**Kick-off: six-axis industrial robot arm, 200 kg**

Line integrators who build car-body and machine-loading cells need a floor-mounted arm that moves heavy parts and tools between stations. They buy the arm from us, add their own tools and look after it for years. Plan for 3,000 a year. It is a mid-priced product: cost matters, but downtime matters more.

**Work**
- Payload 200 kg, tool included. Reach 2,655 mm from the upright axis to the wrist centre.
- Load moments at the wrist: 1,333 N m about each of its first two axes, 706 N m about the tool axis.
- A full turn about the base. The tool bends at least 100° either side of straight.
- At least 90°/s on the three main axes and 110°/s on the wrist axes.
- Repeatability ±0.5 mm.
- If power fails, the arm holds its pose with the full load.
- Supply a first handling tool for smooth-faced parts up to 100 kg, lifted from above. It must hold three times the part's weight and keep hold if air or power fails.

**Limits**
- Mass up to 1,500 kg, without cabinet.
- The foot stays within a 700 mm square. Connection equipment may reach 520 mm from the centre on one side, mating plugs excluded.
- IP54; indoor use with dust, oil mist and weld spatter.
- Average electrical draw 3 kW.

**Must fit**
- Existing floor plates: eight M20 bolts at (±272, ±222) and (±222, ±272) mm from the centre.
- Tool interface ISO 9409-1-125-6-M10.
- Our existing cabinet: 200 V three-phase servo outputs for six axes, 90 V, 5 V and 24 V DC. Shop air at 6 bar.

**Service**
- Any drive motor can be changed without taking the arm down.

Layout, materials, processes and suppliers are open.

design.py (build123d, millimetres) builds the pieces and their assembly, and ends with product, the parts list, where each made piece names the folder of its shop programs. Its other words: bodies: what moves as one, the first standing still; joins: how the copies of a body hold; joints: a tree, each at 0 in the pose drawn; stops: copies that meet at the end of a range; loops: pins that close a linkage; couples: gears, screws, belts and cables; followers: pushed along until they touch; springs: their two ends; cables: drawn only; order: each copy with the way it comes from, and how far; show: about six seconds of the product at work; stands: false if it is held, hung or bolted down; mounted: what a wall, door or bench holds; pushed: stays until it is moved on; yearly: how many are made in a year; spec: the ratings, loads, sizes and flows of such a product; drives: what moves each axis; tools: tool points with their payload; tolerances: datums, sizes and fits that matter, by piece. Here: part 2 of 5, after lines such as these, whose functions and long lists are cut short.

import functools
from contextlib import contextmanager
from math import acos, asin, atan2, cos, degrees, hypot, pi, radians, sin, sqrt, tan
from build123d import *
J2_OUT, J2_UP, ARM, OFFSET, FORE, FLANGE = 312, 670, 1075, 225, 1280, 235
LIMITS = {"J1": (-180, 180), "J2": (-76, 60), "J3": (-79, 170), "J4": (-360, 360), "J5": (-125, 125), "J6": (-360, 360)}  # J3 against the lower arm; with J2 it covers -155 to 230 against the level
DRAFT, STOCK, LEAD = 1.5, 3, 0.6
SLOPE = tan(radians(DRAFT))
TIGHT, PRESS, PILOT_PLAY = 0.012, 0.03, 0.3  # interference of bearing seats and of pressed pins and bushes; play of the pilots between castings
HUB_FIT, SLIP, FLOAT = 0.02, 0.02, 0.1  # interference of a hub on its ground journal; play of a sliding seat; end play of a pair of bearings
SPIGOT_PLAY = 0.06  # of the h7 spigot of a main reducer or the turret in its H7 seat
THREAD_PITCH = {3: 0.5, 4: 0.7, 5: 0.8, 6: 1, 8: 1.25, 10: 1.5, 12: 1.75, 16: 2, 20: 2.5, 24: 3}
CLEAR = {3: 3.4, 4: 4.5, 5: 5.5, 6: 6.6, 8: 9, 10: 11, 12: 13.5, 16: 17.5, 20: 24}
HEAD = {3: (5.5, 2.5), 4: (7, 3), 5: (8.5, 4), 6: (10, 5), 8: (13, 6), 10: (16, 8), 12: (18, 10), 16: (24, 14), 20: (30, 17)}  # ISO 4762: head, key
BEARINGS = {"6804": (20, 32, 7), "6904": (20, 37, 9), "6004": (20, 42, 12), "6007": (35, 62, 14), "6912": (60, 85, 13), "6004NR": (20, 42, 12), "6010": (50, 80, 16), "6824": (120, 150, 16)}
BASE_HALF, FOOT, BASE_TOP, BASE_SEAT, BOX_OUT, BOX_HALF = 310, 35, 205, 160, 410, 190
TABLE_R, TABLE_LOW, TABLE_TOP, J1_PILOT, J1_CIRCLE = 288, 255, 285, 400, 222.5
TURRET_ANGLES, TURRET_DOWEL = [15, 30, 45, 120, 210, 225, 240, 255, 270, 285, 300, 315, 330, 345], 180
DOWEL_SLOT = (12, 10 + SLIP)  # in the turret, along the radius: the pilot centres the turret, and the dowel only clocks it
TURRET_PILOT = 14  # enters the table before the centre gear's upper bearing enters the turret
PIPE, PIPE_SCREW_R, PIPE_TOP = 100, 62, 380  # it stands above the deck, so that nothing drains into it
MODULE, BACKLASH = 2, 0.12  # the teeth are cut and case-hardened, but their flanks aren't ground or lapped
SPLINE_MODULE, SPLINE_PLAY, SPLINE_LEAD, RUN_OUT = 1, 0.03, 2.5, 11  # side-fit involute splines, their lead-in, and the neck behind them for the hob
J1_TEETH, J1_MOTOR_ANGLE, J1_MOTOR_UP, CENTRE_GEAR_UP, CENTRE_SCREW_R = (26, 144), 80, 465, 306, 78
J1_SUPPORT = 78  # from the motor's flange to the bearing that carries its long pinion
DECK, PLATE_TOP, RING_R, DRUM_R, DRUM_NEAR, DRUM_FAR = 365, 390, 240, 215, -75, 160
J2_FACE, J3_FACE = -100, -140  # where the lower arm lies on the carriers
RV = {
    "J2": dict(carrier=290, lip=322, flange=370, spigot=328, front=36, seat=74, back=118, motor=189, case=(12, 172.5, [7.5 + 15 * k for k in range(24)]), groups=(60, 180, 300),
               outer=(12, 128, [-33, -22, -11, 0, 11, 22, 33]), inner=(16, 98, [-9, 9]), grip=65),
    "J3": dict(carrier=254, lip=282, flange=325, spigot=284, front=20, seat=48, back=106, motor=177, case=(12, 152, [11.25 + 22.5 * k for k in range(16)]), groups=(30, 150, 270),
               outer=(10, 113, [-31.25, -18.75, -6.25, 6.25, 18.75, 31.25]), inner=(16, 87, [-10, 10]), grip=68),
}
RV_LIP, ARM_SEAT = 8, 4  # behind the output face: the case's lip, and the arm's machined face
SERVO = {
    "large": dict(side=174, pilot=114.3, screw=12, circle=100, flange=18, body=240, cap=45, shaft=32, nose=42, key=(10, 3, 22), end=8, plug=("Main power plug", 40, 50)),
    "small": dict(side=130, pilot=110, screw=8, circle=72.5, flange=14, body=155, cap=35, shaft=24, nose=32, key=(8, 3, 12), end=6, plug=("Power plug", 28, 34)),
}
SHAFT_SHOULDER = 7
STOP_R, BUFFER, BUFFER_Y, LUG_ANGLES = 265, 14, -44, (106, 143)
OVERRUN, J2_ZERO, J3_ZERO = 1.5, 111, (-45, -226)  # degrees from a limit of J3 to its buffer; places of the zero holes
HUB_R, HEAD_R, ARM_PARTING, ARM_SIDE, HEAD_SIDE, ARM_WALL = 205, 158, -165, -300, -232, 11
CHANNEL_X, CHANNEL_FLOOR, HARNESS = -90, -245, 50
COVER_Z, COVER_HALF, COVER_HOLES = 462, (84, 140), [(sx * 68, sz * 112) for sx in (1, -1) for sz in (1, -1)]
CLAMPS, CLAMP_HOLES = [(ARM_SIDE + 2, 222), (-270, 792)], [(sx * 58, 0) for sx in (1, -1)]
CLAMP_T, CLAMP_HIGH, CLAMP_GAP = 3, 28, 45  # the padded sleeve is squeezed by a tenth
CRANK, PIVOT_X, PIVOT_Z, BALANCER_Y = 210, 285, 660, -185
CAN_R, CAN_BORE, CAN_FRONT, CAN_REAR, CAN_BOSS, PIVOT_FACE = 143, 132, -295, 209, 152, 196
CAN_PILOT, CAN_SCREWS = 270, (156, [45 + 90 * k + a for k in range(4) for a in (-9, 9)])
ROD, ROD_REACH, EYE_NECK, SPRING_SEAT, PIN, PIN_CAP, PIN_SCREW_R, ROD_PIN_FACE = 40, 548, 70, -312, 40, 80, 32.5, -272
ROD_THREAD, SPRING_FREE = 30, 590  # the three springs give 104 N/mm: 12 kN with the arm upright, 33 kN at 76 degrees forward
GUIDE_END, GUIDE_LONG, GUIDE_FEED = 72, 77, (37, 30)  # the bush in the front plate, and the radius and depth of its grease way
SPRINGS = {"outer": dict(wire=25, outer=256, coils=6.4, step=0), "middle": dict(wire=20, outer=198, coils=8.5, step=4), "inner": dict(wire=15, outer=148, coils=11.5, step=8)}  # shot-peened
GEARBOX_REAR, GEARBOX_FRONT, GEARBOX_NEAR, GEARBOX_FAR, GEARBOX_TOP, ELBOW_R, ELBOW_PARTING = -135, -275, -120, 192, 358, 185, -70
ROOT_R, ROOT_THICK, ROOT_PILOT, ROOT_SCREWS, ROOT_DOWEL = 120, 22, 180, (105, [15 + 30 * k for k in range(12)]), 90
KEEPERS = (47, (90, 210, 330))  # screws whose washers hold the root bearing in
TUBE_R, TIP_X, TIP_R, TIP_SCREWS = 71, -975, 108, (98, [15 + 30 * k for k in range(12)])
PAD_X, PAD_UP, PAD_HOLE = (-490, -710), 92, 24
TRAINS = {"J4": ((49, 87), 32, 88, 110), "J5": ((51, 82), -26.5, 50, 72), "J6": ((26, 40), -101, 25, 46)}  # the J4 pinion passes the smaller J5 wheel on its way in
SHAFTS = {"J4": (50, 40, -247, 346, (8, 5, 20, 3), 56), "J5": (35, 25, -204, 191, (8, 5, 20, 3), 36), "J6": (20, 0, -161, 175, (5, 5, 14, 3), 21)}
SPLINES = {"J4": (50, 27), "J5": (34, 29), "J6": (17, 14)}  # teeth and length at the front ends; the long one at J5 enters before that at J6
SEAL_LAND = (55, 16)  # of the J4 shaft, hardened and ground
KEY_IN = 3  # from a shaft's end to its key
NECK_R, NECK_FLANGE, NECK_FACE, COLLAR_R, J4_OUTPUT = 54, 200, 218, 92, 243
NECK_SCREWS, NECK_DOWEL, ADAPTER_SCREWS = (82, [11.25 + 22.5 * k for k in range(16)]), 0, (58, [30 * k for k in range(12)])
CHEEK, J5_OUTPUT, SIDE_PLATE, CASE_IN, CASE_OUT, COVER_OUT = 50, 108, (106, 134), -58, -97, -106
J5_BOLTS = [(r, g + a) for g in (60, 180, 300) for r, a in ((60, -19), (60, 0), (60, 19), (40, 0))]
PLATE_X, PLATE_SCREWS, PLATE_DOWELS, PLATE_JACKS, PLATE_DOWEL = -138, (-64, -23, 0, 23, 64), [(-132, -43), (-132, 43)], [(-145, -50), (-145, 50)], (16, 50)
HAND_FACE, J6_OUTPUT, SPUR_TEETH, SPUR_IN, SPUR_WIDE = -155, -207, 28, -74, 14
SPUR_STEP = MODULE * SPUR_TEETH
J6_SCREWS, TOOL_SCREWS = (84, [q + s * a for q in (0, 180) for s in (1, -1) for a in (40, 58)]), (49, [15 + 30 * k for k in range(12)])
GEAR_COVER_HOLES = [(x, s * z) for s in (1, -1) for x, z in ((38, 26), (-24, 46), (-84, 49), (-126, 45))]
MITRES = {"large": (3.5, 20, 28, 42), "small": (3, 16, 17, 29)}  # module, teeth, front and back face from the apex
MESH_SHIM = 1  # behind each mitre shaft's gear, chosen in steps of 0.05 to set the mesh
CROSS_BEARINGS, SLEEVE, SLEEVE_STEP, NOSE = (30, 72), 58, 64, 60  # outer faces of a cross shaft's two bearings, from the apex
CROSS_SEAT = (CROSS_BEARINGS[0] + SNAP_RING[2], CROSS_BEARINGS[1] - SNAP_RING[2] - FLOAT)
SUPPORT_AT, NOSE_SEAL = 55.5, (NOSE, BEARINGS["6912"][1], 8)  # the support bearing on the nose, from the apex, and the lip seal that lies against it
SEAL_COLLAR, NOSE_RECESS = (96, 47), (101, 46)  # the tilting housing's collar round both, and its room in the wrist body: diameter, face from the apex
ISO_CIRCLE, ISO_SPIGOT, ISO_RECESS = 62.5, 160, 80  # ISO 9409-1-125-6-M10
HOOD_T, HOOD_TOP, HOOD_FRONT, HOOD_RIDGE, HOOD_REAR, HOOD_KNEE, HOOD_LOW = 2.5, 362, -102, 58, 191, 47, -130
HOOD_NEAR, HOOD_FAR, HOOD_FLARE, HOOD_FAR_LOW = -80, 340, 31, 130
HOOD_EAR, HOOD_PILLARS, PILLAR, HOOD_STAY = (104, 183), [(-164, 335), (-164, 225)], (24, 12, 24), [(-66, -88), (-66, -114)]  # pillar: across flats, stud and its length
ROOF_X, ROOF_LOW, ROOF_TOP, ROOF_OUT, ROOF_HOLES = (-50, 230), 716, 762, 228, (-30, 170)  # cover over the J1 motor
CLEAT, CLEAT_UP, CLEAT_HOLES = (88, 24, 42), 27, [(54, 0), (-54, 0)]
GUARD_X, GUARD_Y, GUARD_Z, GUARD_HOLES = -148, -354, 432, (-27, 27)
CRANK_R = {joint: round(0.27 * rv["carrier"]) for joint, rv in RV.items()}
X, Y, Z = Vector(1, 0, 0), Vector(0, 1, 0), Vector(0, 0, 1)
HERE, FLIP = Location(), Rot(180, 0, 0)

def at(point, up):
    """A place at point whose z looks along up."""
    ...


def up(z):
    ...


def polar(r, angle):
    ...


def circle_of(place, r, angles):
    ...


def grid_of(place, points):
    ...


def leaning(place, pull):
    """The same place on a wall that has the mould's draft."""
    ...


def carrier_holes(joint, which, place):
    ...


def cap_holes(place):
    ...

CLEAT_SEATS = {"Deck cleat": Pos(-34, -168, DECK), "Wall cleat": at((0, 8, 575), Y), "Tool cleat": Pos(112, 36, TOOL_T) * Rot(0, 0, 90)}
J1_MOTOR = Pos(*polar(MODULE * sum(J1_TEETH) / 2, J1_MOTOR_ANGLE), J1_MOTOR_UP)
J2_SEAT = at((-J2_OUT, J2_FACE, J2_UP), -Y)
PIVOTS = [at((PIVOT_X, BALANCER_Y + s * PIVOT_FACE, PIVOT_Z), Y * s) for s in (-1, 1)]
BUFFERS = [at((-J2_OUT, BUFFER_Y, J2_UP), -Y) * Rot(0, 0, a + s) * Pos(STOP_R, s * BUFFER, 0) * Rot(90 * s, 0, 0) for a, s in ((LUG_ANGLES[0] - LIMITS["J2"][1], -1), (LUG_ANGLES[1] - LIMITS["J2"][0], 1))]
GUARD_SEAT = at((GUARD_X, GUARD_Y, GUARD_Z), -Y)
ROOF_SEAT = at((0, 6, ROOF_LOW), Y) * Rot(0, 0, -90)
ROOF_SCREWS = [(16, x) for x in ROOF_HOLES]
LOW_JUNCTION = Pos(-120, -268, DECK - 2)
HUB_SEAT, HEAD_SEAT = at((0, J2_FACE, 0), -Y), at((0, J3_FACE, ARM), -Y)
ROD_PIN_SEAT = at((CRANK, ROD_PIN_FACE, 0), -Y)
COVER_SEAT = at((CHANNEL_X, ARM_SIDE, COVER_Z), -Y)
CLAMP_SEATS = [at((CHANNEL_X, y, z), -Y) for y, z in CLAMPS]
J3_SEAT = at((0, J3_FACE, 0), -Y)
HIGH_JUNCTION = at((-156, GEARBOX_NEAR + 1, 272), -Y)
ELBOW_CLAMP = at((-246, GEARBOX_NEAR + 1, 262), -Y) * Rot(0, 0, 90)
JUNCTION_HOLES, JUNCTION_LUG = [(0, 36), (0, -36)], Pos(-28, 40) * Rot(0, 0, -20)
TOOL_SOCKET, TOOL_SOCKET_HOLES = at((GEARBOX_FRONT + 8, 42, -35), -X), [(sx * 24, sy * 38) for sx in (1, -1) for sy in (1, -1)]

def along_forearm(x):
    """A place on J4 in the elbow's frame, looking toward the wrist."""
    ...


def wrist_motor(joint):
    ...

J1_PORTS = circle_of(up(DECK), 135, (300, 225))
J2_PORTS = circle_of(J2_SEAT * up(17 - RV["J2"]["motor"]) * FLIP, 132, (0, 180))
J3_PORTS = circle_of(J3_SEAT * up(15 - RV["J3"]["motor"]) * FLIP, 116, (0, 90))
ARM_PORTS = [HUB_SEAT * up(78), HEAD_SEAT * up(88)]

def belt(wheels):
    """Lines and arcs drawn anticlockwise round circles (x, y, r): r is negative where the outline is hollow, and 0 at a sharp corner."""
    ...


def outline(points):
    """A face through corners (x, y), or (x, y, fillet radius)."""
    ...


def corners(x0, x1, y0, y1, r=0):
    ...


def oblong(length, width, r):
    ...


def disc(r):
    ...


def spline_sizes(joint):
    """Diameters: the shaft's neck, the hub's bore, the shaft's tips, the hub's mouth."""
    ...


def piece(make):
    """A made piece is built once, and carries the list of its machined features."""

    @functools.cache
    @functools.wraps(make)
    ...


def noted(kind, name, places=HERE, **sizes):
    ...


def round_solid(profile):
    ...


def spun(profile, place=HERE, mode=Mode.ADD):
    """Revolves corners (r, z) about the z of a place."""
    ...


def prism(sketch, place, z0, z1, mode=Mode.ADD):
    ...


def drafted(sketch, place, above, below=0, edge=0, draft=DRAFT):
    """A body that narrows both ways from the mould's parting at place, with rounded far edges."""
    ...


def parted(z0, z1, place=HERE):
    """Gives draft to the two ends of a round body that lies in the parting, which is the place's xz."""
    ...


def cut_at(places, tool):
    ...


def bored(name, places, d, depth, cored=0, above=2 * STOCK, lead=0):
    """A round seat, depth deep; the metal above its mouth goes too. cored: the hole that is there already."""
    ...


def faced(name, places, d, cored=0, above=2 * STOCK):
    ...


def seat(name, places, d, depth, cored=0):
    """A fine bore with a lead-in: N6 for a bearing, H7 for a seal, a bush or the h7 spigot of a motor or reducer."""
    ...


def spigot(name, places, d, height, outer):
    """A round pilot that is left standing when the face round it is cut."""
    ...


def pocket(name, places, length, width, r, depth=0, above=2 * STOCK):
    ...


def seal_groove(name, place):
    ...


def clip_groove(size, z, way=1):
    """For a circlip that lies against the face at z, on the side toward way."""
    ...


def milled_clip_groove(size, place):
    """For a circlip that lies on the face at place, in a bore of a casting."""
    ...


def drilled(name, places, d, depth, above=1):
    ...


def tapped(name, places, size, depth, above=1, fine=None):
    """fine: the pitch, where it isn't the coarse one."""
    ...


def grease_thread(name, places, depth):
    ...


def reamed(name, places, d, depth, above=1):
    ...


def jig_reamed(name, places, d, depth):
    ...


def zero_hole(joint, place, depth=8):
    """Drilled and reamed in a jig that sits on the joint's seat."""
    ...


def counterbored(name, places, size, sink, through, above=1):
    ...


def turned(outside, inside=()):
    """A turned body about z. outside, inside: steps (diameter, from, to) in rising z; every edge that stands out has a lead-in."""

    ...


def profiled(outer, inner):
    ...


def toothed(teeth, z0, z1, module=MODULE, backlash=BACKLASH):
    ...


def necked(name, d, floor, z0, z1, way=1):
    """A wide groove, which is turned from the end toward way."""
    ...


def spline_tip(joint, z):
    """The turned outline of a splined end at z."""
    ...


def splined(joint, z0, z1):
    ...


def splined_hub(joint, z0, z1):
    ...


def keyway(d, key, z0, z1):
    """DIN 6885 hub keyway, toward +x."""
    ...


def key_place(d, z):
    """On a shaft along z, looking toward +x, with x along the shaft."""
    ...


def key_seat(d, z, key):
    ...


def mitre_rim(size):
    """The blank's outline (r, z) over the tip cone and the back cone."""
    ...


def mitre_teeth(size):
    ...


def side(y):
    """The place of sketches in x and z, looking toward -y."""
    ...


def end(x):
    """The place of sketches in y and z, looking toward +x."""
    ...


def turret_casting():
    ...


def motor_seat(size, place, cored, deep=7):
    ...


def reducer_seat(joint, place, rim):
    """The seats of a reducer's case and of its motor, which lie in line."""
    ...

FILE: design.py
@piece
def make_turret():
    under = up(TABLE_TOP) * FLIP
    with BuildPart() as turret:
        add(turret_casting())
        drilled("tooling holes", grid_of(side(DRUM_NEAR), [(-470, 440), (-102, 767), (-55, 600), (-40, 700), (100, 690), (190, 705)]), 9, 85)
        drilled("drain holes", grid_of(up(PLATE_TOP), [(-165, -192), (-60, -300), (80, -300), (-385, 168), (-200, 225), (-110, 255)]), 9, 45)
        grease_thread("J1 grease ports", J1_PORTS, 20)
        grease_thread("J2 grease ports", J2_PORTS, 25)
        spigot("table seat", under, J1_PILOT - SPIGOT_PLAY, TURRET_PILOT, 2 * RING_R + 6)
        faced("bearing boss", up(332) * FLIP, 182, 110, 2)
        seat("centre gear bearing", up(332) * FLIP, 150 + SLIP, 13, 110)  # its outer ring floats, 1 below the shoulder
        seat("pipe seal", up(345) * FLIP, 130, 12, 110)
        pocket("dowel slot", Rot(0, 0, TURRET_DOWEL) * Pos(J1_CIRCLE, 0) * under, *DOWEL_SLOT, DOWEL_SLOT[1] / 2, 13, 1)
        drilled("table bolts", [p * FLIP for p in circle_of(up(TABLE_TOP), J1_CIRCLE, TURRET_ANGLES)], CLEAR[16], DECK - TABLE_TOP)
        for angles, above in ((TURRET_ANGLES[:4], 28), (TURRET_ANGLES[4:10], 3), (TURRET_ANGLES[10:], 90)):
            faced("table bolt seats", circle_of(up(DECK - 2), J1_CIRCLE, angles), 26, 0, above)
        pocket("J1 motor face", J1_MOTOR, 192, 192, 16, above=STOCK)
        motor_seat("large", J1_MOTOR, 74)
        seat("pinion bearing", J1_MOTOR * up(-7), 80, J1_SUPPORT + 13, 74)
        reducer_seat("J2", J2_SEAT, 50)
        faced("pivot faces", PIVOTS, 106, 40, STOCK)
        seat("pivot bores", PIVOTS, 50, 43, 40)
        tapped("pivot cap screws", [p for pivot in PIVOTS for p in cap_holes(pivot)], 6, 14)
        pocket("junction pad", LOW_JUNCTION * Pos(-10, 9) * Rot(0, 0, 90), 110, 60, 8, above=STOCK)
        tapped("junction and earth screws", grid_of(LOW_JUNCTION, JUNCTION_HOLES) + [LOW_JUNCTION * JUNCTION_LUG], 6, 12)
        tapped("cleat screws", [p for name in ("Deck cleat", "Wall cleat") for p in grid_of(CLEAT_SEATS[name], CLEAT_HOLES)], 6, 10)
        pocket("guard pad", GUARD_SEAT * Pos(-16, 0), 60, 116, 8, above=12)
        tapped("guard screws", grid_of(GUARD_SEAT, [(0, z) for z in GUARD_HOLES]), 6, 10)
        tapped("equipment holes", grid_of(side(-361), [(26, 435), (26, 460)]), 8, 16)
        pocket("motor cover pad", ROOF_SEAT * Pos(32, sum(ROOF_X) / 2) * Rot(0, 0, 90), 290, 70, 8, above=STOCK)
        tapped("motor cover screws", grid_of(ROOF_SEAT, ROOF_SCREWS), 6, 10)
        tapped("buffer studs", [leaning(pad, -Y) for pad in BUFFERS], 10, 18)
        tapped("rim holes", circle_of(side(DRUM_NEAR) * Pos(-J2_OUT, J2_UP), 198, range(60, 210, 20)), 8, 14)
        tapped("plate edge holes", [at((x + 18 * k, 268, PLATE_TOP - 10), Y) for x in (-90, 62) for k in (-1, 0, 1)], 8, 18, 3)
        tapped("eyebolt thread", Pos(-J2_OUT, 9, J2_UP + DRUM_R + 6), 16, 28)
        drilled("lashing hole", side(-87) * Pos(262, 471), 16, 25)
        zero_hole("J2", side(BUFFER_Y) * Pos(-J2_OUT, J2_UP) * Rot(0, 0, J2_ZERO) * end(DRUM_R - 1))
    return turret.part


# ================================================================ lower arm
ARM_OUTLINE = [(0, 0, HUB_R), (272, 352, -220), (-650, 420, 700), (332, 745, -302), (0, ARM, HEAD_R), (2080, 400, 2304), (576, 250, 800)]
ARM_FLANKS = [(-280, -260), (ARM_SIDE, 130, 800), (ARM_SIDE, 660, 400), (HEAD_SIDE, 950, 250), (HEAD_SIDE, 1280), (J3_FACE + 5, 1280), (J3_FACE + 5, 720, 800), (J2_FACE + 5, 250, 600), (J2_FACE + 5, -260)]
ARM_WINDOWS = (400, 530, 680)
ARM_PADS, ARM_PAD_HOLES = [at((J3_ZERO[0], J3_FACE + 11, ARM + J3_ZERO[1]), Y), at((-70, J2_FACE + 5, 335), Y)], corners(-26, 26, -26, 26)
TIE_HOLES = [at((CHANNEL_X + s * 60, y, z), -Y) for s in (1, -1) for y, z in ((ARM_SIDE, 290), (ARM_SIDE, 625), (ARM_SIDE + 7, 690), (ARM_SIDE + 17, 735))]


@functools.cache
def arm_room():
    """The hollow between the hubs, with the windows that carry its core"""
    with BuildPart() as room:
        prism(outline([(-194, 40), (0, 40), (116, 140, 10), (50, 250, 60), (38, 340, 100), (36, 460, 200), (19, 700, 200), (28, 860, 30), (68, 945, 10), (0, 1040), (-146, 1040), (-196, 700, 300), (-211, 420, 300), (-207, 170, 300)]), side(-100), 0, 200)
        spun([(0, 0), (160, 0), (163, 112), (181, 205), (0, 205)], HUB_SEAT, Mode.SUBTRACT)
        spun(corners(0, 143, -10, 110), HEAD_SEAT, Mode.SUBTRACT)
        prism(outline([(ARM_SIDE + ARM_WALL + 10, 70), (ARM_SIDE + ARM_WALL + 1, 150), (ARM_SIDE + ARM_WALL, 655, 300), (HEAD_SIDE + ARM_WALL + 2, 960), (HEAD_SIDE + ARM_WALL + 2, 1020), (J3_FACE - 6, 1020), (J3_FACE - 6, 720), (J2_FACE - 9, 250), (J2_FACE - 9, 70)]), end(-300), 0, 600, Mode.INTERSECT)
        prism(oblong(900, 100, 10), at((CHANNEL_X, CHANNEL_FLOOR + ARM_WALL, 480), -Y) * Rot(0, 0, 90), 0, 100, Mode.SUBTRACT)
        for z in ARM_WINDOWS:
            prism(oblong(84, 44, 22), at((CHANNEL_X, CHANNEL_FLOOR, z), -Y) * Rot(0, 0, 90), -ARM_WALL - 2, 1)
    return room.part


def spoked(joint, place, floor, rim, hub):
    """Three fan-shaped pockets for the carrier's bolts, between spokes and round a hub with a shallow dish."""
    half = 60 - degrees(asin(11 / rim))
    with BuildPart(mode=Mode.PRIVATE) as fan:
        spun([(hub + 5, floor, 3), (rim - 4, floor, 3), (rim, floor + 14), (rim, floor + 30), (hub, floor + 30), (hub, floor + 14)])
        add(drafted(outline([(11 / sin(radians(60)), 0), polar(rim + 30, -half - 1), (3 * rim, 0), polar(rim + 30, half + 1)]), up(floor + 31), 0, 33, draft=6), mode=Mode.INTERSECT)
    cut_at([place * Rot(0, 0, g) for g in RV[joint]["groups"]], fan.part)


@functools.cache
def arm_skin():
    with BuildPart() as arm:
        add(drafted(belt(ARM_OUTLINE), side(ARM_PARTING), 140, 85))
        prism(outline(ARM_FLANKS), end(-400), 0, 800, Mode.INTERSECT)
        for sign, r in ((-1, 20), (1, 10)):
            flanks = [f for f in arm.faces() if f.normal_at().Y * sign > 0.8]
            walls = [e for f in arm.faces() if abs(f.normal_at().Y) < 0.1 for e in f.edges()]
            fillet([e for f in flanks for e in f.edges() if any(e.is_same(w) for w in walls)], r)
        add(drafted(belt([(CRANK, 0, 46), (120, 85, 30), (120, -85, 30)]), side(ARM_PARTING), ARM_PARTING - ROD_PIN_FACE + STOCK, 60, 6))  # balancer lugs
        prism(outline(corners(162, 300, -190, 190)), side(BALANCER_Y), -24, 24, Mode.SUBTRACT)
        add(drafted(outline(corners(-24, 24, -HUB_R - 1, 10 - HUB_R, 2)), side(ARM_PARTING), 28, 4))  # gate pad
        for angle, s in zip(LUG_ANGLES, (1, -1)):
            block = Rot(0, 0, angle) * outline([(224, -2 * s, 8), (296, -2 * s, 8), (290, 46 * s, 8), (218, 60 * s, 8)])
            add(drafted(block, side(ARM_PARTING), 25, 145, 3, 1.1))  # stop lugs
        spun([(0, 80), (146, 80, 4), (150, 112, 60), (168, 205), (0, 205)], HUB_SEAT, Mode.SUBTRACT)
        spoked("J2", HUB_SEAT, RV["J2"]["grip"] + 1, 145, 42)
        spoked("J3", HEAD_SEAT, RV["J3"]["grip"] + 1, 131, 38)
        for port in ARM_PORTS:
            spun([(0, 0), (27, 0, 2), (32, 6), (0, 6)], port, Mode.SUBTRACT)
        for place, joint, deep in ((HUB_SEAT, "J2", 48), (HEAD_SEAT, "J3", 24)):
            r, inner = RV[joint]["carrier"] / 2 - STOCK, CRANK_R[joint] / 2 + 30
            spun([(0, -10), (r, -10), (r - 0.3, -STOCK), (inner, -STOCK), (inner - 5, deep, 10), (0, deep)], place, Mode.SUBTRACT)  # grease rooms
        add(drafted(oblong(156, 54, 10), CLAMP_SEATS[1] * up(-25), 27))
        add([drafted(oblong(76, 76, 10), pad * up(-14), 14, edge=2, draft=4) for pad in ARM_PADS])
        add(drafted(disc(15), at((-2, -272, 730), -Y), 17, edge=3, draft=6))  # round boss beside the upper clamp
        add(drafted(oblong(740, 80, 30), at((CHANNEL_X, ARM_SIDE - 5, 520), -Y) * Rot(0, 0, 90), 0, CHANNEL_FLOOR - ARM_SIDE + 5, 10, 3), mode=Mode.SUBTRACT)  # cable channel
        for y, z in CLAMPS:
            add(drafted(oblong(88, 50, 4), at((CHANNEL_X, CHANNEL_FLOOR + 1, z), -Y), CHANNEL_FLOOR + 1 - (y - CLAMP_HIGH + CLAMP_GAP), edge=2))  # saddles under the clamps
    return arm.part


@functools.cache
def arm_casting():
    return arm_skin() - arm_room()


@piece
def make_lower_arm():
    with BuildPart() as arm:
        add(arm_casting())
        for place, joint in ((HUB_SEAT, "J2"), (HEAD_SEAT, "J3")):
            rv = RV[joint]
            faced(joint + " running face", place * up(-ARM_SEAT) * FLIP, 332, rv["carrier"] - 2 * STOCK, 2)
            seat(joint + " carrier seat", place * up(-ARM_SEAT) * FLIP, rv["carrier"], ARM_SEAT, CRANK_R[joint] + 58)
            seal_groove(joint, place * Rot(0, 0, 2 * rv["groups"][0]) * FLIP)
            for which in ("outer", "inner"):
                holes = carrier_holes(joint, which, place * up(rv["grip"]))
                drilled(f"{joint} {which} bolts", holes, CLEAR[rv[which][0]], rv["grip"] + 5, 2)
                faced(f"{joint} {which} bolt seats", holes, HEAD[rv[which][0]][0] + 2, CLEAR[rv[which][0]], 3)
        faced("rod pin face", ROD_PIN_SEAT, PIN_CAP + 4, 0, 24)
        seat("rod pin bore", ROD_PIN_SEAT, PIN, 146)
        tapped("rod pin screws", cap_holes(ROD_PIN_SEAT), 6, 14)
        tapped("cover screws", grid_of(COVER_SEAT, COVER_HOLES), 6, 16)
        pocket("clamp pads", CLAMP_SEATS, 160, 58, 8)
        tapped("clamp screws", [p for pad in CLAMP_SEATS for p in grid_of(pad, CLAMP_HOLES)], 6, 12)
        tapped("cable tie holes", TIE_HOLES, 6, 16, 2)
        tapped("equipment holes", [p for pad in ARM_PADS for p in grid_of(pad, ARM_PAD_HOLES)], 8, 11)
        tapped("eyebolt thread", Pos(0, ARM_PARTING - 10, ARM + HEAD_R), 16, 26)
        zero_hole("J2", side(BUFFER_Y) * Rot(0, 0, J2_ZERO) * end(291), 72)
        zero_hole("J3", ARM_PADS[0])
    return arm.part


# ================================================================ balancer castings
CAN_ROOM = [(0, CAN_FRONT - 40), (CAN_BORE, CAN_FRONT - 40), (CAN_BORE, 156, 30), (121, 192, 8), (55, 192), (55, CAN_REAR + 40), (0, CAN_REAR + 40)]


def can_flange():
    """The square flange of can and front plate; its sides lean away from the can's parting."""
    a, b = CAN_R + 2, 98
    return outline([(a + 2, 0), (a, b, 20), (b, a, 20), (-b, a, 20), (-a, b, 20), (-a - 2, 0), (-a, -b, 20), (-b, -a, 20), (b, -a, 20), (a, -b, 20)])


@functools.cache
def can_skin():
    with BuildPart() as flange:
        prism(can_flange(), end(CAN_FRONT), -10, 60)
        spun([(0, -9), (180, -9), (180, 28), (135, 50), (0, 50)], end(CAN_FRONT), Mode.INTERSECT)
    with BuildPart() as can:
        spun([(0, CAN_FRONT), (CAN_R, CAN_FRONT), (CAN_R, 145, 80), (123, CAN_REAR + 6, 18), (0, CAN_REAR + 6)], end(0))
        add(flange.part)
        add(parted(CAN_FRONT - 6, CAN_REAR + 5, end(0)), mode=Mode.INTERSECT)
        for s in (1, -1):
            spun([(0, 120), (58, 120), (42, CAN_BOSS + 1.5), (0, CAN_BOSS + 5)], at((0, 0, 0), Y * s))
    return can.part


@functools.cache
def can_casting():
    return can_skin() - end(0) * round_solid(CAN_ROOM)


CAP_SCREWS, JACK_SCREWS = (66, (45, 135, 225, 315)), (95, (115, 295))


@piece
def make_balancer_can():
    mouth, bosses = at((CAN_FRONT, 0, 0), -X), [at((0, s * CAN_BOSS, 0), Y * s) for s in (1, -1)]
    with BuildPart() as can:
        add(can_casting())
        faced("front face", mouth, 364, 2 * CAN_BORE)
        seat("front plate pilot", mouth, CAN_PILOT, 9, 2 * CAN_BORE)
        tapped("front plate screws", circle_of(mouth, *CAN_SCREWS), 12, 46)
        faced("rear face", end(CAN_REAR), 244, 110, 5)
        tapped("cap screws", circle_of(end(CAN_REAR), *CAP_SCREWS), 5, 10)
        tapped("jack bolt holes", circle_of(end(CAN_REAR), *JACK_SCREWS), 10, 24)
        faced("pivot faces", bosses, 92, 0, 5)
        seat("pivot seats", bosses, 44, 23)
    return can.part


@functools.cache
def front_plate_casting():
    with BuildPart() as plate:
        add(drafted(can_flange(), up(STOCK), 0, 35 + STOCK, 8))
        spun([(0, 0), (138, 0), (138, STOCK), (137.7, 10), (0, 10)])
        spun([(46, 11), (47, -14), (126, -14), (127, 11)], mode=Mode.SUBTRACT)
        spun([(0, 0), (46, 0), (43, 75, 4), (0, 75)])
        spun([(0, -40), (25, -40), (23.5, STOCK), (25.5, 80), (0, 80)], mode=Mode.SUBTRACT)
    return plate.part


GUIDE_PORT = Pos(0, GUIDE_FEED[0], -35) * FLIP  # above the rod, where it passes between the arm's lugs


@piece
def make_front_plate():
    with BuildPart() as plate:
        add(front_plate_casting())
        drilled("screw holes", circle_of(up(STOCK), *CAN_SCREWS), CLEAR[12], 40)
        faced("screw seats", circle_of(up(-32) * FLIP, *CAN_SCREWS), 21, CLEAR[12], 4)
        faced("hub face", up(GUIDE_END), 96, 46, 4)
        spigot("pilot top", up(8), 240, 3, 290)
        spigot("pilot", HERE, CAN_PILOT - PILOT_PLAY, 8, 364)
        spigot("spring seat", up(SPRING_SEAT - CAN_FRONT), 100, 26, SPRINGS["outer"]["outer"] + 2)
        seat("bush seat", up(GUIDE_END), 56, 107.5, 46)
        grease_thread("grease port", GUIDE_PORT, 10)
        drilled("grease way", GUIDE_PORT, 8, 40 + GUIDE_FEED[1])
        drilled("grease cross way", at((0, -46, GUIDE_FEED[1]), -Y), 6.5, 45 + GUIDE_FEED[0])  # the bush covers its way in
    return plate.part


# ================================================================ elbow and forearm
GEARBOX = [(GEARBOX_REAR + 8, 60, 8), (GEARBOX_REAR + 8, GEARBOX_TOP + 2, 8), (-205, GEARBOX_TOP + 2, 20), (-222, 351, 20), (GEARBOX_FRONT - 6, 351, 8), (GEARBOX_FRONT - 6, 60, 8)]
GUSSET = [(-131, 110, 10), (GEARBOX_FRONT + 3, 110, 10), (GEARBOX_FRONT + 3, -95, 25), (-178, -178, 25), (-104, -150, 10), (-131, -60, 100)]
# the buffers of J3 meet the lower arm's front and rear flank
J3_STOPS = [Rot(0, -limit, 0) * side(ARM_PARTING) * Pos(x, z - ARM) * Rot(0, 0, angle) * at((r + BUFFER, along, 0), -X)
            for (x, z, r), angle, along, limit in ((ARM_OUTLINE[4], 173, 192, LIMITS["J3"][0] - OVERRUN), (ARM_OUTLINE[3], -31, 0, LIMITS["J3"][1] + OVERRUN))]
J3_BUFFERS = [leaning(pad, -Y) for pad in J3_STOPS]


@functools.cache
def elbow_room():
    """The wrist gear chamber"""
    with BuildPart() as room:
        spun([(0, 21), (92, 21, 6), (92, 122, 4), (ROOT_PILOT / 2 - STOCK, 126), (ROOT_PILOT / 2 - STOCK, 170), (0, 170)], along_forearm(GEARBOX_REAR))
        prism(outline([(-101, 78, 20), (40, 78, 20), (100, 200, 20), (100, 334, 20), (-101, 334, 20)]), end(0), -234, -168)
        for joint, (teeth, _, _, reach) in TRAINS.items():
            r = max(MODULE * teeth[0] / 2 + 9, 53)
            spun([(0, -30), (52, -30), (52, 8), (r, 10), (r, reach + 3, 4), (0, reach + 3)], wrist_motor(joint))
    return room.part


@functools.cache
def elbow_skin():
    parting, axis, back, motor = side(ELBOW_PARTING), at((0, 0, 0), Y), J3_FACE + RV["J3"]["back"], J3_FACE + RV["J3"]["motor"]
    seats = [(p.X, p.Z, 6) for p in ((pad * Pos(u, 0, (ELBOW_PARTING - ARM_PARTING) * SLOPE)).position for pad in J3_STOPS for u in (31, -31))]
    lug_back = [(-76, 218, 12), (-135, 202, 40), (-206, 204, 8)]
    with BuildPart() as elbow:
        spun([(0, -112), (ELBOW_R - 1, -112, 4), (ELBOW_R, ELBOW_PARTING), (ELBOW_R - 0.3, -60, 4), (168, -52, 10), (148, motor - 15, 12), (0, motor - 15)], axis)
        add(drafted(oblong(186, 186, 18), axis * up(motor - 23), 23 + STOCK))
        add(drafted(outline(GEARBOX), parting, ELBOW_PARTING - GEARBOX_NEAR + 1, 192, 3, 1.1))
        add(drafted(outline([(GEARBOX_REAR + 7.5, 78, 12), (GEARBOX_REAR + 7.5, GEARBOX_TOP + 1, 12), (-226, GEARBOX_TOP + 1, 24), (-226, 250, 20), (-268, 220, 24), (-268, 78, 24)]), parting, 0, GEARBOX_FAR - ELBOW_PARTING, 6, 1.1))
        add(drafted(outline(GUSSET), parting, 30, 160, 5))
        prism(outline(corners(43, 62, 86, 126, 4)), end(GEARBOX_REAR), -2, 12, Mode.SUBTRACT)  # clears the J4 motor's corner where no cutter reaches
        add(drafted(outline([(-165, 48, 14), (-254, 48, 14), (-254, -86, 14), (-176, -156, 14), (-128, -135, 14), (-172, -40, 60)]), side(95), 163, 0, 6, 2), mode=Mode.SUBTRACT)
        add(drafted(outline([(-176, -174, 10), (-150, -60, 10), (110, -120, 10), (84, -208, 10), (44, -222, 10), (20, -195, 10), (-8, -246, 10), (-50, -240, 10)]), parting, 16, 24, 4))  # web under the ring, with the lug for the zero pin
        add(drafted(outline(seats + lug_back), parting, ELBOW_PARTING - ARM_PARTING + 27, edge=2))  # stop lug
        add(drafted(outline([(-150, 90, 6), (10, 168, 6), (-36, 216, 12), (-76, 219, 12), (-150, 190, 6)]), parting, 40, 8, 2))
        add(drafted(outline([(95, -142, 6), (HOOD_REAR + STOCK, -128, 4), (HOOD_REAR + STOCK, -74, 4), (145, -70, 6)]), parting, 8, 16, 2))  # stay of the hood
        add([drafted(belt([(*HOOD_EAR, 13), (55, 160, 4), (112, 125, 4)]), parting, 8, 8, 2), drafted(Pos(*HOOD_EAR) * disc(10), parting, 12)])
        spun([(0, -125), (161, -125), (160, -95), (139, -95), (138, back + 4), (133, back + 8, 4), (132, motor - 37, 8), (28, motor - 37), (28, motor + 7), (0, motor + 7)], axis, Mode.SUBTRACT)
    return elbow.part


@functools.cache
def elbow_casting():
    return elbow_skin() - elbow_room()


GEARBOX_PORTS = [at((-190, GEARBOX_FAR, z), Y) for z in (287, 154)]


@piece
def make_elbow_housing():
    root = along_forearm(GEARBOX_FRONT)
    with BuildPart() as elbow:
        add(elbow_casting())
        grease_thread("J3 grease ports", J3_PORTS, 26)
        reducer_seat("J3", J3_SEAT, 29)
        pocket("forearm face", root * Pos(0, 20), 264, 312, 10)
        seat("forearm pilot", root, ROOT_PILOT, 18, ROOT_PILOT - 2 * STOCK)
        seal_groove("root", root)
        tapped("forearm screws", circle_of(root, *ROOT_SCREWS), 12, 31)
        reamed("dowel", circle_of(root, ROOT_SCREWS[0], [ROOT_DOWEL]), 10, 13)
        pocket("wrist motor face", [at((GEARBOX_REAR, 40, 294), X)], 330, 150, 10, above=9)
        pocket("lower motor face", [at((GEARBOX_REAR, 131, 150), X)], 146, 200, 10, above=9)
        pocket("lower motor face, inner edge", [at((GEARBOX_REAR, 62, 181), X)], 36, 138, 10, above=9)
        for joint in TRAINS:
            motor_seat("small", wrist_motor(joint) * FLIP, 104, 11)
        grease_thread("gearbox grease ports", GEARBOX_PORTS, 25)
        pocket("clamp pad", ELBOW_CLAMP * Pos(15, 8), 190, 62, 10, above=2)
        pocket("junction pad", HIGH_JUNCTION * Pos(-20, 18) * Rot(0, 0, 90), 140, 118, 10, above=2)
        tapped("harness screws", grid_of(HIGH_JUNCTION, JUNCTION_HOLES) + grid_of(ELBOW_CLAMP, CLAMP_HOLES) + [HIGH_JUNCTION * JUNCTION_LUG], 6, 12)
        faced("hood seat", side(HOOD_NEAR) * Pos(*HOOD_EAR), 46, 0, STOCK)
        tapped("hood screw", side(HOOD_NEAR) * Pos(*HOOD_EAR), 6, 13)
        tapped("hood pillars", [at((x, GEARBOX_FAR, z), Y) for x, z in HOOD_PILLARS], PILLAR[1], PILLAR[2] + 3)
        pocket("stay face", at((HOOD_REAR, -66, -101), X) * Rot(0, 0, 90), 76, 44, 10, above=STOCK)
        tapped("stay screws", grid_of(end(HOOD_REAR), HOOD_STAY), 8, 20)
        tapped("buffer studs", J3_BUFFERS, 10, 18)
        pocket("tool socket pad", TOOL_SOCKET * Rot(0, 0, 90), 100, 72, 10, above=STOCK + 1)
        bored("tool cable way", TOOL_SOCKET, 40, 16, 0, 0)
        tapped("tool socket screws", grid_of(TOOL_SOCKET, TOOL_SOCKET_HOLES), 6, 10)
        tapped("equipment holes", [at((-222, GEARBOX_FAR, z), Y) for z in (110, 190)], 10, 20)
        zero_hole("J3", at((J3_ZERO[0], ELBOW_PARTING - 16, J3_ZERO[1]), -Y), 41)
    return elbow.part


FOREARM_LONG = GEARBOX_FRONT - TIP_X
GREASE_WALL = (626, 644)  # closes the J4 reducer's grease room against the hollow tube
FOREARM_ROOM = [(0, -50), (32, -50), (32, 26), (76, 26, 8), (TUBE_R - 10, 90, 60), (TUBE_R - 10, GREASE_WALL[0], 10), (35, GREASE_WALL[0]), (35, GREASE_WALL[1] + 2), (77, GREASE_WALL[1] + 2), (77, FOREARM_LONG + 45), (0, FOREARM_LONG + 45)]
J4_PORTS = [at((0, s * 102, 653), Y * s) for s in (-1, 1)]


@functools.cache
def forearm_skin():
    """Along z from the root face; -y is its top."""
    tip = FOREARM_LONG
    with BuildPart() as forearm:
        spun([(0, -11), (92, -11), (94, -4.5), (ROOT_R, -2), (ROOT_R, ROOT_THICK + 2, 3), (92, ROOT_THICK + 5, 6), (77, 80, 40), (77, 104, 4), (TUBE_R, 110, 4), (TUBE_R, 584, 4), (78, 590, 4), (78, 606, 4), (75, 612, 6),
              (86, 645, 60), (TIP_R, tip - 26, 5), (TIP_R, tip + 6), (0, tip + 6)])
        add(parted(-10, tip + 5), mode=Mode.INTERSECT)
        for x in PAD_X:
            add(drafted(oblong(84, 36, 18), at((0, -55, GEARBOX_FRONT - x), -Y), PAD_UP - 55 + 2, draft=4))
        add([drafted(disc(12), port * up(-22), 22, draft=4) for port in J4_PORTS])
    return forearm.part


@functools.cache
def forearm_casting():
    return forearm_skin() - round_solid(FOREARM_ROOM)

@piece
def make_forearm():
    tip, pads = up(FOREARM_LONG), [at((0, -PAD_UP, GEARBOX_FRONT - x), -Y) for x in PAD_X]
    with BuildPart() as forearm:
        add(forearm_casting())
        drilled("root screws", [p * FLIP for p in circle_of(up(-3), *ROOT_SCREWS)], CLEAR[12], ROOT_THICK + 6)
        faced("pilot end", up(-5) * FLIP, 192, 64, 5)
        spigot("root pilot", FLIP, ROOT_PILOT - PILOT_PLAY, 5, 2 * ROOT_R + 6)
        seat("bearing seat", up(-5) * FLIP, 80 - TIGHT, 16, 64)
        tapped("keeper screws", [p * FLIP for p in circle_of(up(-5), *KEEPERS)], 6, 13)
        seat("seal seat", up(11) * FLIP, 72, 11, 64)
        reamed("dowel", [p * FLIP for p in circle_of(HERE, ROOT_SCREWS[0], [ROOT_DOWEL])], 10, 12)
        noted("back face", "screw seat", up(ROOT_THICK), d=185, outer=2 * ROOT_R + 2, height=8)
        spun(corners(92.5, ROOT_R + 1, ROOT_THICK, ROOT_THICK + 8), mode=Mode.SUBTRACT)
        faced("tip face", tip, 2 * TIP_R + 6, 154, 5)
        seat("reducer pilot", tip, 160, 28, 154)
        faced("wall face", up(GREASE_WALL[1]), 100, 70, 2)
        seat("sun seal seat", up(GREASE_WALL[1]), 80, 10, 70)
        grease_thread("J4 grease ports", J4_PORTS, 29)
        zero_hole("J4", at((0, -TIP_R, FOREARM_LONG - 12), -Y))
        tapped("reducer screws", circle_of(tip, *TIP_SCREWS), 8, 20)
        pocket("pads", pads, 96, 48, 10, above=STOCK)
        tapped("pad screws", [p for pad in pads for p in grid_of(pad, [(PAD_HOLE, 0), (-PAD_HOLE, 0)])], 10, 20)
    return forearm.part


# ================================================================ wrist castings
STOP_PAD_UP = 55.5
STOP_PADS = [at((166, 0, s * STOP_PAD_UP), Z * s) for s in (1, -1)]
STOP_PAD_HOLES = [(12, 10), (12, -10)]
WRIST_PORTS = [at((0, 4, s * 61), Z * s) for s in (1, -1)]


@functools.cache
def wrist_room():
    with BuildPart() as room:
        spun([(0, 0), (35, 0), (35, NECK_FACE + 40), (0, NECK_FACE + 46)], end(0))
        spun([(0, -36), (42, -36, 5), (42, CHEEK + 40), (0, CHEEK + 47)], at((0, 0, 0), Y))
        spun([(0, CROSS_SEAT[0] - 2), (26, CROSS_SEAT[0] - 2), (27, 41), (0, 41)], side(0), Mode.SUBTRACT)
    return room.part


@functools.cache
def wrist_skin():
    with BuildPart() as body:
        spun([(0, 0), (NECK_R, 0), (NECK_R, NECK_FLANGE - 5, 8), (COLLAR_R, NECK_FLANGE - 2, 2), (COLLAR_R, NECK_FACE + 6), (0, NECK_FACE + 6)], end(0))
        add(parted(-10, NECK_FACE + 5, end(0)), mode=Mode.INTERSECT)
        add(at((0, 0, 0), Y) * (round_solid([(0, -73), (NOSE / 2 + STOCK, -70.5), (NOSE / 2 + STOCK, -57), (60, -54.5, 10), (60, 20, 15), (72, 29.5, 6), (TIP_R, 33, 4), (TIP_R, CHEEK + 6), (0, CHEEK + 6)]) & parted(-90, CHEEK + 5)))
        add(drafted(oblong(52, 46, 6), Pos(166, 0, 0), STOP_PAD_UP, STOP_PAD_UP))
        add([drafted(disc(11), port * up(-8), 8, draft=4) for port in WRIST_PORTS])
    return body.part


@functools.cache
def wrist_casting():
    return wrist_skin() - wrist_room()


@piece
def make_wrist_body():
    rear, cheek = end(NECK_FACE), at((0, CHEEK, 0), Y)
    with BuildPart() as body:
        add(wrist_casting())
        faced("rear face", rear, 2 * COLLAR_R + 6, 70, 5)
        seat("bearing bore", rear, 80 - TIGHT, NECK_FACE - 60, 70)
        bored("pinion way", end(60), 76.5, 32.5, 70, 0)
        seal_groove("neck", rear)
        drilled("flange screws", circle_of(rear, *NECK_SCREWS), CLEAR[8], 23)
        reamed("dowel", circle_of(rear, NECK_SCREWS[0], [NECK_DOWEL]), 10, 13)
        noted("back face", "screw seat", at((NECK_FLANGE, 0, 0), -X), d=148, outer=2 * COLLAR_R + 2, height=8)
        spun(corners(74, COLLAR_R + 1, NECK_FLANGE - 8, NECK_FLANGE), end(0), Mode.SUBTRACT)
        faced("cheek face", cheek, 2 * TIP_R + 2, 84, 5)
        seat("reducer pilot", cheek, 92, 7, 84)
        tapped("reducer screws", circle_of(cheek, TIP_SCREWS[0], J5_CASE_ANGLES), 8, 22)
        inner, outer = CROSS_SEAT
        drilled("cross shaft way", side(-73), 31, 43)
        faced("bearing boss", at((0, -inner, 0), Y), 56, 31, 2)
        seat("cross shaft bearings", at((0, -inner, 0), Y), 42, outer - inner + 0.5, 31)
        faced("nose end", side(-outer), 70, 0, 5)
        spigot("nose", side(-NOSE_RECESS[1]), NOSE - SLIP / 2, outer - NOSE_RECESS[1], NOSE_RECESS[0])  # the support bearing floats on it, and the lip seal runs on it
        grease_thread("grease ports", WRIST_PORTS, 23)
        zero_hole("J5", Pos(0, -30, 60))
        tapped("stop pad screws", [p for pad in STOP_PADS for p in grid_of(pad, STOP_PAD_HOLES)], 5, 9)
    return body.part


J5_CASE_ANGLES = [26 + 28 * k for k in range(12)]
GEAR_CASE = [(0, 0, 57), (-146, 54, 13), (-146, -54, 13)]
HAND_PORT = side(-20) * Pos(-2 * SPUR_STEP, 0) * Rot(0, 0, 60) * end(36)  # grease inlet of the last mitre pair and the J6 reducer


@functools.cache
def hand_casting():
    parting, plate = side(CASE_IN), [(HAND_FACE - 5.5, -89, 6), (-137, -89, 6), (-122, -70, 10), (-110.5, -30, 30), (-110.5, 30, 30), (-122, 70, 10), (-137, 89, 6), (HAND_FACE - 5.5, 89, 6)]
    with BuildPart() as hand:
        add(drafted(outline(plate), parting, 36, SIDE_PLATE[0] - CASE_IN + STOCK, draft=1.1))
        prism(outline([(CASE_IN, 92), (CASE_IN - 38, 60), (CASE_IN - 38, -60), (CASE_IN, -92), (120, -92), (120, 92)]), end(-170), 0, 70, Mode.INTERSECT)
        add(drafted(belt(GEAR_CASE), parting, CASE_IN - CASE_OUT + STOCK))
        add(drafted(belt([(-2 * SPUR_STEP, 0, 37), (-135, 35, 10), (-135, -35, 10)]), parting, 0, 70, 6))
        add(drafted(disc(SEAL_COLLAR[0] / 2), parting, 0, STOCK - CASE_IN - SEAL_COLLAR[1]))
    return hand.part


@piece
def make_tilting_housing():
    face, lid, floor = at((HAND_FACE, 0, 0), -X), side(CASE_OUT), side(SPUR_IN + 3)
    collar, (_, support, wide) = at((0, -SEAL_COLLAR[1], 0), Y), BEARINGS["6912"]
    with BuildPart() as hand:
        add(hand_casting())
        pocket("cover face", lid * Pos(-52, 0), 236, 156, 10, above=STOCK)
        pocket("gear chamber", lid * Pos(-SPUR_STEP, 0), 2 * SPUR_STEP + 66, 66, 33, SPUR_IN + 3 - CASE_OUT, 0)
        seal_groove("gear cover", lid)
        bored("nose way", floor, 66, 28, 0, 0)
        bored("mitre chamber", floor * Pos(-2 * SPUR_STEP, 0), 54, 62, 0, 0)
        seat("sleeve bore", floor * Pos(-2 * SPUR_STEP, 0), SLEEVE, -SPUR_IN - 3 - CROSS_SEAT[0], 54)
        milled_clip_groove(SLEEVE, side(-SLEEVE_STEP) * Pos(-2 * SPUR_STEP, 0))
        grease_thread("grease port", HAND_PORT, 13)
        zero_hole("J5", Pos(0, -77, 56.5))
        zero_hole("J6", Pos(-147, 0, 88))
        reamed("idler pin", floor * Pos(-SPUR_STEP, 0), 14, 14)
        tapped("cover screws", grid_of(lid, GEAR_COVER_HOLES), 5, 11)
        faced("collar face", collar, SEAL_COLLAR[0] + 2, 66, STOCK)
        bored("inner ring relief", collar, 78, 25, 66, 0)
        seat("support bearing and seal", collar, support - TIGHT, SUPPORT_AT + wide - SEAL_COLLAR[1], 78)
        pocket("side plate face", at((PLATE_X + 2, SIDE_PLATE[0], 0), Y) * Rot(0, 0, 90), 196, 64, 10, above=STOCK)
        tapped("side plate screws", [at((PLATE_X, SIDE_PLATE[0], z), Y) for z in PLATE_SCREWS], 10, 21)
        jig_reamed("dowels", [at((x, SIDE_PLATE[0], z), Y) for x, z in PLATE_DOWELS], PLATE_DOWEL[0] - PRESS, PLATE_DOWEL[1] / 2 + 1)  # an undersize dowel reamer, through the side plate
        pocket("reducer face", face * Pos(4, 0), 226, 196, 10)
        seat("reducer pilot", face, 60, 32)
        tapped("reducer screws", circle_of(face, *J6_SCREWS), 8, 15)
    return hand.part


@functools.cache
def side_plate_casting():
    with BuildPart() as plate:
        add(drafted(belt([(0, 0, 89), (-143, 70, 12), (-143, -70, 12)]), side(SIDE_PLATE[0] - STOCK), 0, SIDE_PLATE[1] - SIDE_PLATE[0] + STOCK, 7))
    return plate.part


def side_plate_screws(y):
    return [at((0, y, 0), Y) * Pos(*polar(r, a)) for r, a in J5_BOLTS] + [at((PLATE_X, y, z), Y) for z in PLATE_SCREWS]


@piece
def make_side_plate():
    inner, outer = SIDE_PLATE
    with BuildPart() as plate:
        add(side_plate_casting())
        counterbored("screws", side_plate_screws(outer), 10, 10.5, outer - inner + STOCK)
        grease_thread("grease port", at((0, outer, 0), Y), outer - inner + 2 * STOCK)
        pocket("inner face", side(inner) * Pos(-8, 0), 214, 198, 10, above=STOCK)
        pocket("housing seat", side(inner) * Pos(PLATE_X, 0), 50, 198, 10, above=STOCK)
        seat("carrier seat", side(inner), 140, J5_OUTPUT - inner)
        seal_groove("J5 carrier", side(J5_OUTPUT))
        reamed("dowels", [at((x, outer, z), Y) for x, z in PLATE_DOWELS], PLATE_DOWEL[0], outer - inner + 1)  # from outside, together with the tilting housing
        tapped("jack screw holes", grid_of(side(inner), PLATE_JACKS), 6, outer - inner + 2)
    return plate.part


@functools.cache
def gear_cover_casting():
    with BuildPart() as cover:
        add(drafted(belt([(0, 0, 56), (-142, 53, 13), (-142, -53, 13)]), side(CASE_OUT + 2), CASE_OUT + 2 - COVER_OUT, 0, 5, 3))
    return cover.part


@piece
def make_gear_cover():
    with BuildPart() as cover:
        add(gear_cover_casting())
        pocket("joint face", at((-50, CASE_OUT, 0), Y), 232, 152, 10, above=2)
        counterbored("screws", grid_of(side(COVER_OUT), GEAR_COVER_HOLES), 5, 5, CASE_OUT - COVER_OUT)
        grease_thread("grease port", side(COVER_OUT) * Pos(-SPUR_STEP / 2, 20), 15)
    return cover.part


@functools.cache
def rod_eye_casting():
    with BuildPart() as eye:
        add(drafted(belt([(0, 0, 42), (56, -34, -16), (EYE_NECK - 2, -13, 5), (EYE_NECK - 2, 13, 5), (56, 34, -16)]), HERE, 20, 20, 3))
    return eye.part


@piece
def make_rod_eye():
    with BuildPart() as eye:
        add(rod_eye_casting())
        seat("bush seat", up(20), 44, 40.5)
        faced("neck face", end(EYE_NECK), 60, 0, STOCK)
        tapped("rod thread", end(EYE_NECK), 24, ROD_THREAD + 5)
    return eye.part


def threaded(d, tip, root, relief=True):
    """An outside thread from its tip toward root, where a relief lies before the shoulder."""
    pitch = THREAD_PITCH[d]
    width = round(2 * pitch) * relief
    noted("thread", "thread", d=d, tip=tip, root=root, relief=width, core=d - 1.5 * pitch)
    if relief:
        spun(corners(d / 2 - 0.75 * pitch, d / 2 + 0.1, *sorted((root, root + width * (1 if tip > root else -1)))), mode=Mode.SUBTRACT)


@piece
def make_cable_pipe():
    with BuildPart() as pipe:
        turned([(PIPE - 0.05, -10, 0), (139.9, 0, 8), (PIPE, 8, PIPE_TOP - BASE_SEAT)], [(PIPE - 10, -10, PIPE_TOP - BASE_SEAT)])
        drilled("flange screws", [p * FLIP for p in circle_of(HERE, PIPE_SCREW_R, (0, 90, 180, 270))], CLEAR[6], 9)
    return pipe.part


def tip_of(teeth):
    return MODULE * (teeth + 2)


@piece
def make_centre_gear():
    with BuildPart() as gear:
        turned([(tip_of(J1_TEETH[1]), 0, 20)], [(132, 0, 20)])
        counterbored("screws", circle_of(up(20), CENTRE_SCREW_R, range(0, 360, 45)), 8, 9, 20)
        toothed(J1_TEETH[1], 0, 20)
    return gear.part


PINIONS = {"J1": ("large", J1_TEETH[0], J1_MOTOR_UP - CENTRE_GEAR_UP - 23, J1_MOTOR_UP - CENTRE_GEAR_UP + 1), **{j: ("small", t[0], z0, z1) for j, (t, _, z0, z1) in TRAINS.items()}}


@piece
def make_pinion(joint):
    """Sits on a motor's keyed shaft, held by a draw bolt; z runs from the motor's flange."""
    size, teeth, z0, z1 = PINIONS[joint]
    motor = SERVO[size]
    hub, sink, (key, _, key_long) = motor["shaft"] + 13, z1 - motor["end"] - 0.5, motor["key"]
    collar = J1_SUPPORT + BEARINGS["6010"][2]
    shank = [(hub, SHAFT_SHOULDER, J1_SUPPORT - 6), (50 + TIGHT, J1_SUPPORT - 6, collar)] if joint == "J1" else [(hub, SHAFT_SHOULDER, z0)]
    with BuildPart() as pinion:
        turned([*shank, (tip_of(teeth), shank[-1][2], z1)], [(motor["shaft"], SHAFT_SHOULDER, motor["nose"] + 1), (CLEAR[motor["end"]], motor["nose"] + 1, sink), (HEAD[motor["end"]][0] + 3, sink, z1)])
        pocket("key slot", key_place(hub, (key_long + 10) / 2), key_long + 10, key, key / 2, 8, 0.5)
        if joint == "J1":
            clip_groove(50, J1_SUPPORT, -1)
            necked("neck for the hob", tip_of(teeth), hub, z0 - 24, z0)
        toothed(teeth, z0, z1)
    return pinion.part


WHEEL_LAND = 7  # from a wheel's rear face to the bearing in it
WHEELS = {  # rear face from J3; outside steps in front of the teeth; bores
    "J4": (-224, 22, [(72, 22, 43), (61, 43, 46)], [(62 - TIGHT, 0, 21), (56, 21, 23), (50 + TIGHT - HUB_FIT, 23, 46)]),
    "J5": (-184, 22, [(52, 22, 44.5)], [(42 - TIGHT, 0, 19), (35 + TIGHT - HUB_FIT, 19, 44.5)]),
    "J6": (-160, 20, [(34, 20, 29)], [(20 + TIGHT - HUB_FIT, 0, 29)]),
}
HUB_WASHERS = {"J5": (35, 45, 2.5), "J6": (20, 28, 2)}  # between a hub and the inner ring before it


@piece
def make_wheel(joint):
    teeth, (_, wide, hub, bores) = TRAINS[joint][0][1], WHEELS[joint]
    with BuildPart() as wheel:
        turned([(tip_of(teeth), 0, wide), *hub], bores)
        if len(bores) > 1:
            clip_groove(round(bores[0][0]), WHEEL_LAND, -1)
        keyway(SHAFTS[joint][0], SHAFTS[joint][4], *bores[-1][1:])
        toothed(teeth, 0, wide)
    return wheel.part


def shaft_length(joint):
    return SHAFTS[joint][2] + FORE - SHAFTS[joint][3]


def shaft_journal(joint):
    """The ground length at the rear; it ends at the bearing's front face."""
    return SHAFTS[joint][2] - {"J4": GEARBOX_FRONT - 11, "J5": WHEELS["J4"][0] - WHEEL_LAND - BEARINGS["6007"][2], "J6": WHEELS["J5"][0] - WHEEL_LAND - BEARINGS["6004"][2]}[joint]


def shaft_key(joint):
    return KEY_IN + SHAFTS[joint][4][2] / 2


@piece
def make_drive_shaft(joint):
    (d, bore, _, _, key, bar), long, shoulder = SHAFTS[joint], shaft_length(joint), shaft_journal(joint)
    r, root, land = (d + TIGHT) / 2, long - SPLINES[joint][1], SEAL_LAND[0] / 2
    step = [(land - 1, shoulder), (land, shoulder + 2.5), (land, shoulder + SEAL_LAND[1]), (bar / 2, shoulder + SEAL_LAND[1])] if joint == "J4" else [(bar / 2, shoulder)]
    with BuildPart() as shaft:
        profiled([(r - LEAD, 0), (r, LEAD), (r, shoulder), *step, (bar / 2, root - RUN_OUT), (spline_sizes(joint)[2] / 2, root - RUN_OUT), *spline_tip(joint, long)], [(bore / 2, 0), (bore / 2, long)])
        key_seat(d, shaft_key(joint), key)
        splined(joint, root, long)
    return shaft.part


def journal(d, z0, z1):
    r = (d + TIGHT) / 2
    return [(r, z0), (r, z1 - LEAD), (r - LEAD, z1)]


def plain_bore(d, z0, z1):
    return [(d / 2 + LEAD, z0), (d / 2, z0 + LEAD), (d / 2, z1 - LEAD), (d / 2 + LEAD, z1)] if d else [(0, z0), (0, z1)]


SMALL_KEY = SHAFTS["J6"][4]


@piece
def make_j5_mitre_shaft():
    r, (_, bore, _, mouth), inner = (32 - TIGHT) / 2, spline_sizes("J5"), SHAFTS["J5"][3]
    long, front, floor = inner + SPLINES["J5"][1], (BEARINGS["6904"][1] - TIGHT) / 2, 44 + BEARINGS["6904"][2]
    with BuildPart() as shaft:
        profiled(mitre_rim("large") + [(28, 60 - MESH_SHIM)] + journal(50, 60 - MESH_SHIM, long),
                 [(21, 28), (21, 44), (front + LEAD, 44), (front, 44 + LEAD), (front, floor), (16, floor), (14, floor + 2), (14, 135), (r, 135), (r, 142), (bore / 2, 143), (bore / 2, long - SPLINE_LEAD), (mouth / 2, long)])
        clip_groove(50, NECK_FLANGE)
        necked("chip room for the broach", bore, mouth, inner - 8, inner)
        splined_hub("J5", inner, long)
        mitre_teeth("large")
    return shaft.part


COUPLING = (142, SHAFTS["J6"][3] + SPLINES["J6"][1])  # its ends, from the apex
SPUR_KEY = SPUR_WIDE / 2 - SPUR_IN


@piece
def make_j6_mitre_shaft():
    r, long, neck = (20 + TIGHT) / 2, SHAFTS["J6"][3] - 1, COUPLING[0] + 8
    with BuildPart() as shaft:
        profiled(mitre_rim("small") + [(12, MITRES["small"][3]), (12, 44 - MESH_SHIM), (r, 44 - MESH_SHIM), (r, neck - 1), (spline_sizes("J6")[2] / 2, neck), *spline_tip("J6", long)], plain_bore(0, MITRES["small"][2], long))
        splined("J6", neck + RUN_OUT, long)
        mitre_teeth("small")
    return shaft.part


@piece
def make_cross_shaft():
    with BuildPart() as shaft:
        profiled(mitre_rim("small") + journal(20, MITRES["small"][3], 92), plain_bore(0, MITRES["small"][2], 92))
        key_seat(20, SPUR_KEY, SMALL_KEY)
        clip_groove(20, SPUR_WIDE - SPUR_IN)
        mitre_teeth("small")
    return shaft.part


@piece
def make_mitre_wheel(size, bore):
    with BuildPart() as wheel:
        profiled(mitre_rim(size), plain_bore(bore, *MITRES[size][2:]))
        keyway(bore, SMALL_KEY, *MITRES[size][2:])
        mitre_teeth(size)
    return wheel.part


@piece
def make_spur_gear():
    with BuildPart() as gear:
        turned([(tip_of(SPUR_TEETH), 0, SPUR_WIDE)], [(20, 0, SPUR_WIDE)])
        keyway(20, SMALL_KEY, 0, SPUR_WIDE)
        toothed(SPUR_TEETH, 0, SPUR_WIDE)
    return gear.part


@piece
def make_idler_gear():
    with BuildPart() as gear:
        turned([(tip_of(SPUR_TEETH), 0, SPUR_WIDE + 3)], [(32, 0, 2.5), (37 - TIGHT, 2.5, SPUR_WIDE + 3)])
        clip_groove(37, 11.5)
        toothed(SPUR_TEETH, 0, SPUR_WIDE + 3)
    return gear.part


@piece
def make_idler_pin():
    with BuildPart() as pin:
        turned([(14 + PRESS, -12, 0), (25, 0, 5.5), (20 + TIGHT, 5.5, 18.5)])
        clip_groove(20, 14.5)
    return pin.part


@piece
def make_bearing_sleeve():
    with BuildPart() as sleeve:
        turned([(SLEEVE - SLIP, CROSS_SEAT[0], SLEEVE_STEP), (50, SLEEVE_STEP, CROSS_SEAT[1])], [(42, *CROSS_SEAT)])
    return sleeve.part


@piece
def make_spacer(d, bore, long):
    with BuildPart() as spacer:
        turned([(d, 0, long)], [(bore, 0, long)])
    return spacer.part


@piece
def make_coupling():
    """Splined to both J6 shafts; its plain end is pressed on the mitre shaft, up to the rear bearing's inner ring."""
    long, r, (_, bore, _, mouth) = COUPLING[1] - COUPLING[0], (20 + TIGHT - HUB_FIT) / 2, spline_sizes("J6")
    with BuildPart() as coupling:
        profiled([(12, 0), (15, 2), (15, long - LEAD), (15 - LEAD, long)], [(r + LEAD, 0), (r, LEAD), (r, 14), (bore / 2, 16), (bore / 2, long - SPLINE_LEAD), (mouth / 2, long)])
        splined_hub("J6", 0, long)
    return coupling.part


@piece
def make_adapter():
    face, nose = [p * FLIP for p in circle_of(up(NECK_FACE), *ADAPTER_SCREWS)], NECK_FLANGE + MESH_SHIM + FLOAT
    with BuildPart() as ring:
        turned([(79.95, nose, NECK_FACE), (2 * COLLAR_R, NECK_FACE, J4_OUTPUT + 2)], [(70, nose, J4_OUTPUT), (140, J4_OUTPUT, J4_OUTPUT + 2)])
        counterbored("carrier screws", face, 10, 10.5, J4_OUTPUT - NECK_FACE)
        seal_groove("neck", up(J4_OUTPUT))
        tapped("wrist screws", [p * FLIP for p in circle_of(up(NECK_FACE), *NECK_SCREWS)], 8, 16)
        reamed("dowel", [p * FLIP for p in circle_of(up(NECK_FACE), NECK_SCREWS[0], [NECK_DOWEL])], 10, 12)
        zero_hole("J4", at((0, COLLAR_R, NECK_FACE + 13), Y))
    return ring.part


FLANGE_THICK = FLANGE + J6_OUTPUT


@piece
def make_tool_flange():
    face = up(FLANGE_THICK)
    with BuildPart() as flange:
        turned([(ISO_SPIGOT, -2, FLANGE_THICK)], [(112, -2, 0), (40, 0, FLANGE_THICK - 8), (ISO_RECESS, FLANGE_THICK - 8, FLANGE_THICK)])  # ISO 9409-1-125-6-M10
        counterbored("carrier screws", circle_of(face, *TOOL_SCREWS), 8, 9, FLANGE_THICK)
        tapped("tool screws", circle_of(face, ISO_CIRCLE, range(30, 360, 60)), 10, 18)
        reamed("tool dowel", circle_of(face, ISO_CIRCLE, [0]), 10, 12)
        zero_hole("J6", at((0, -ISO_SPIGOT / 2, 10), -Y))
    return flange.part
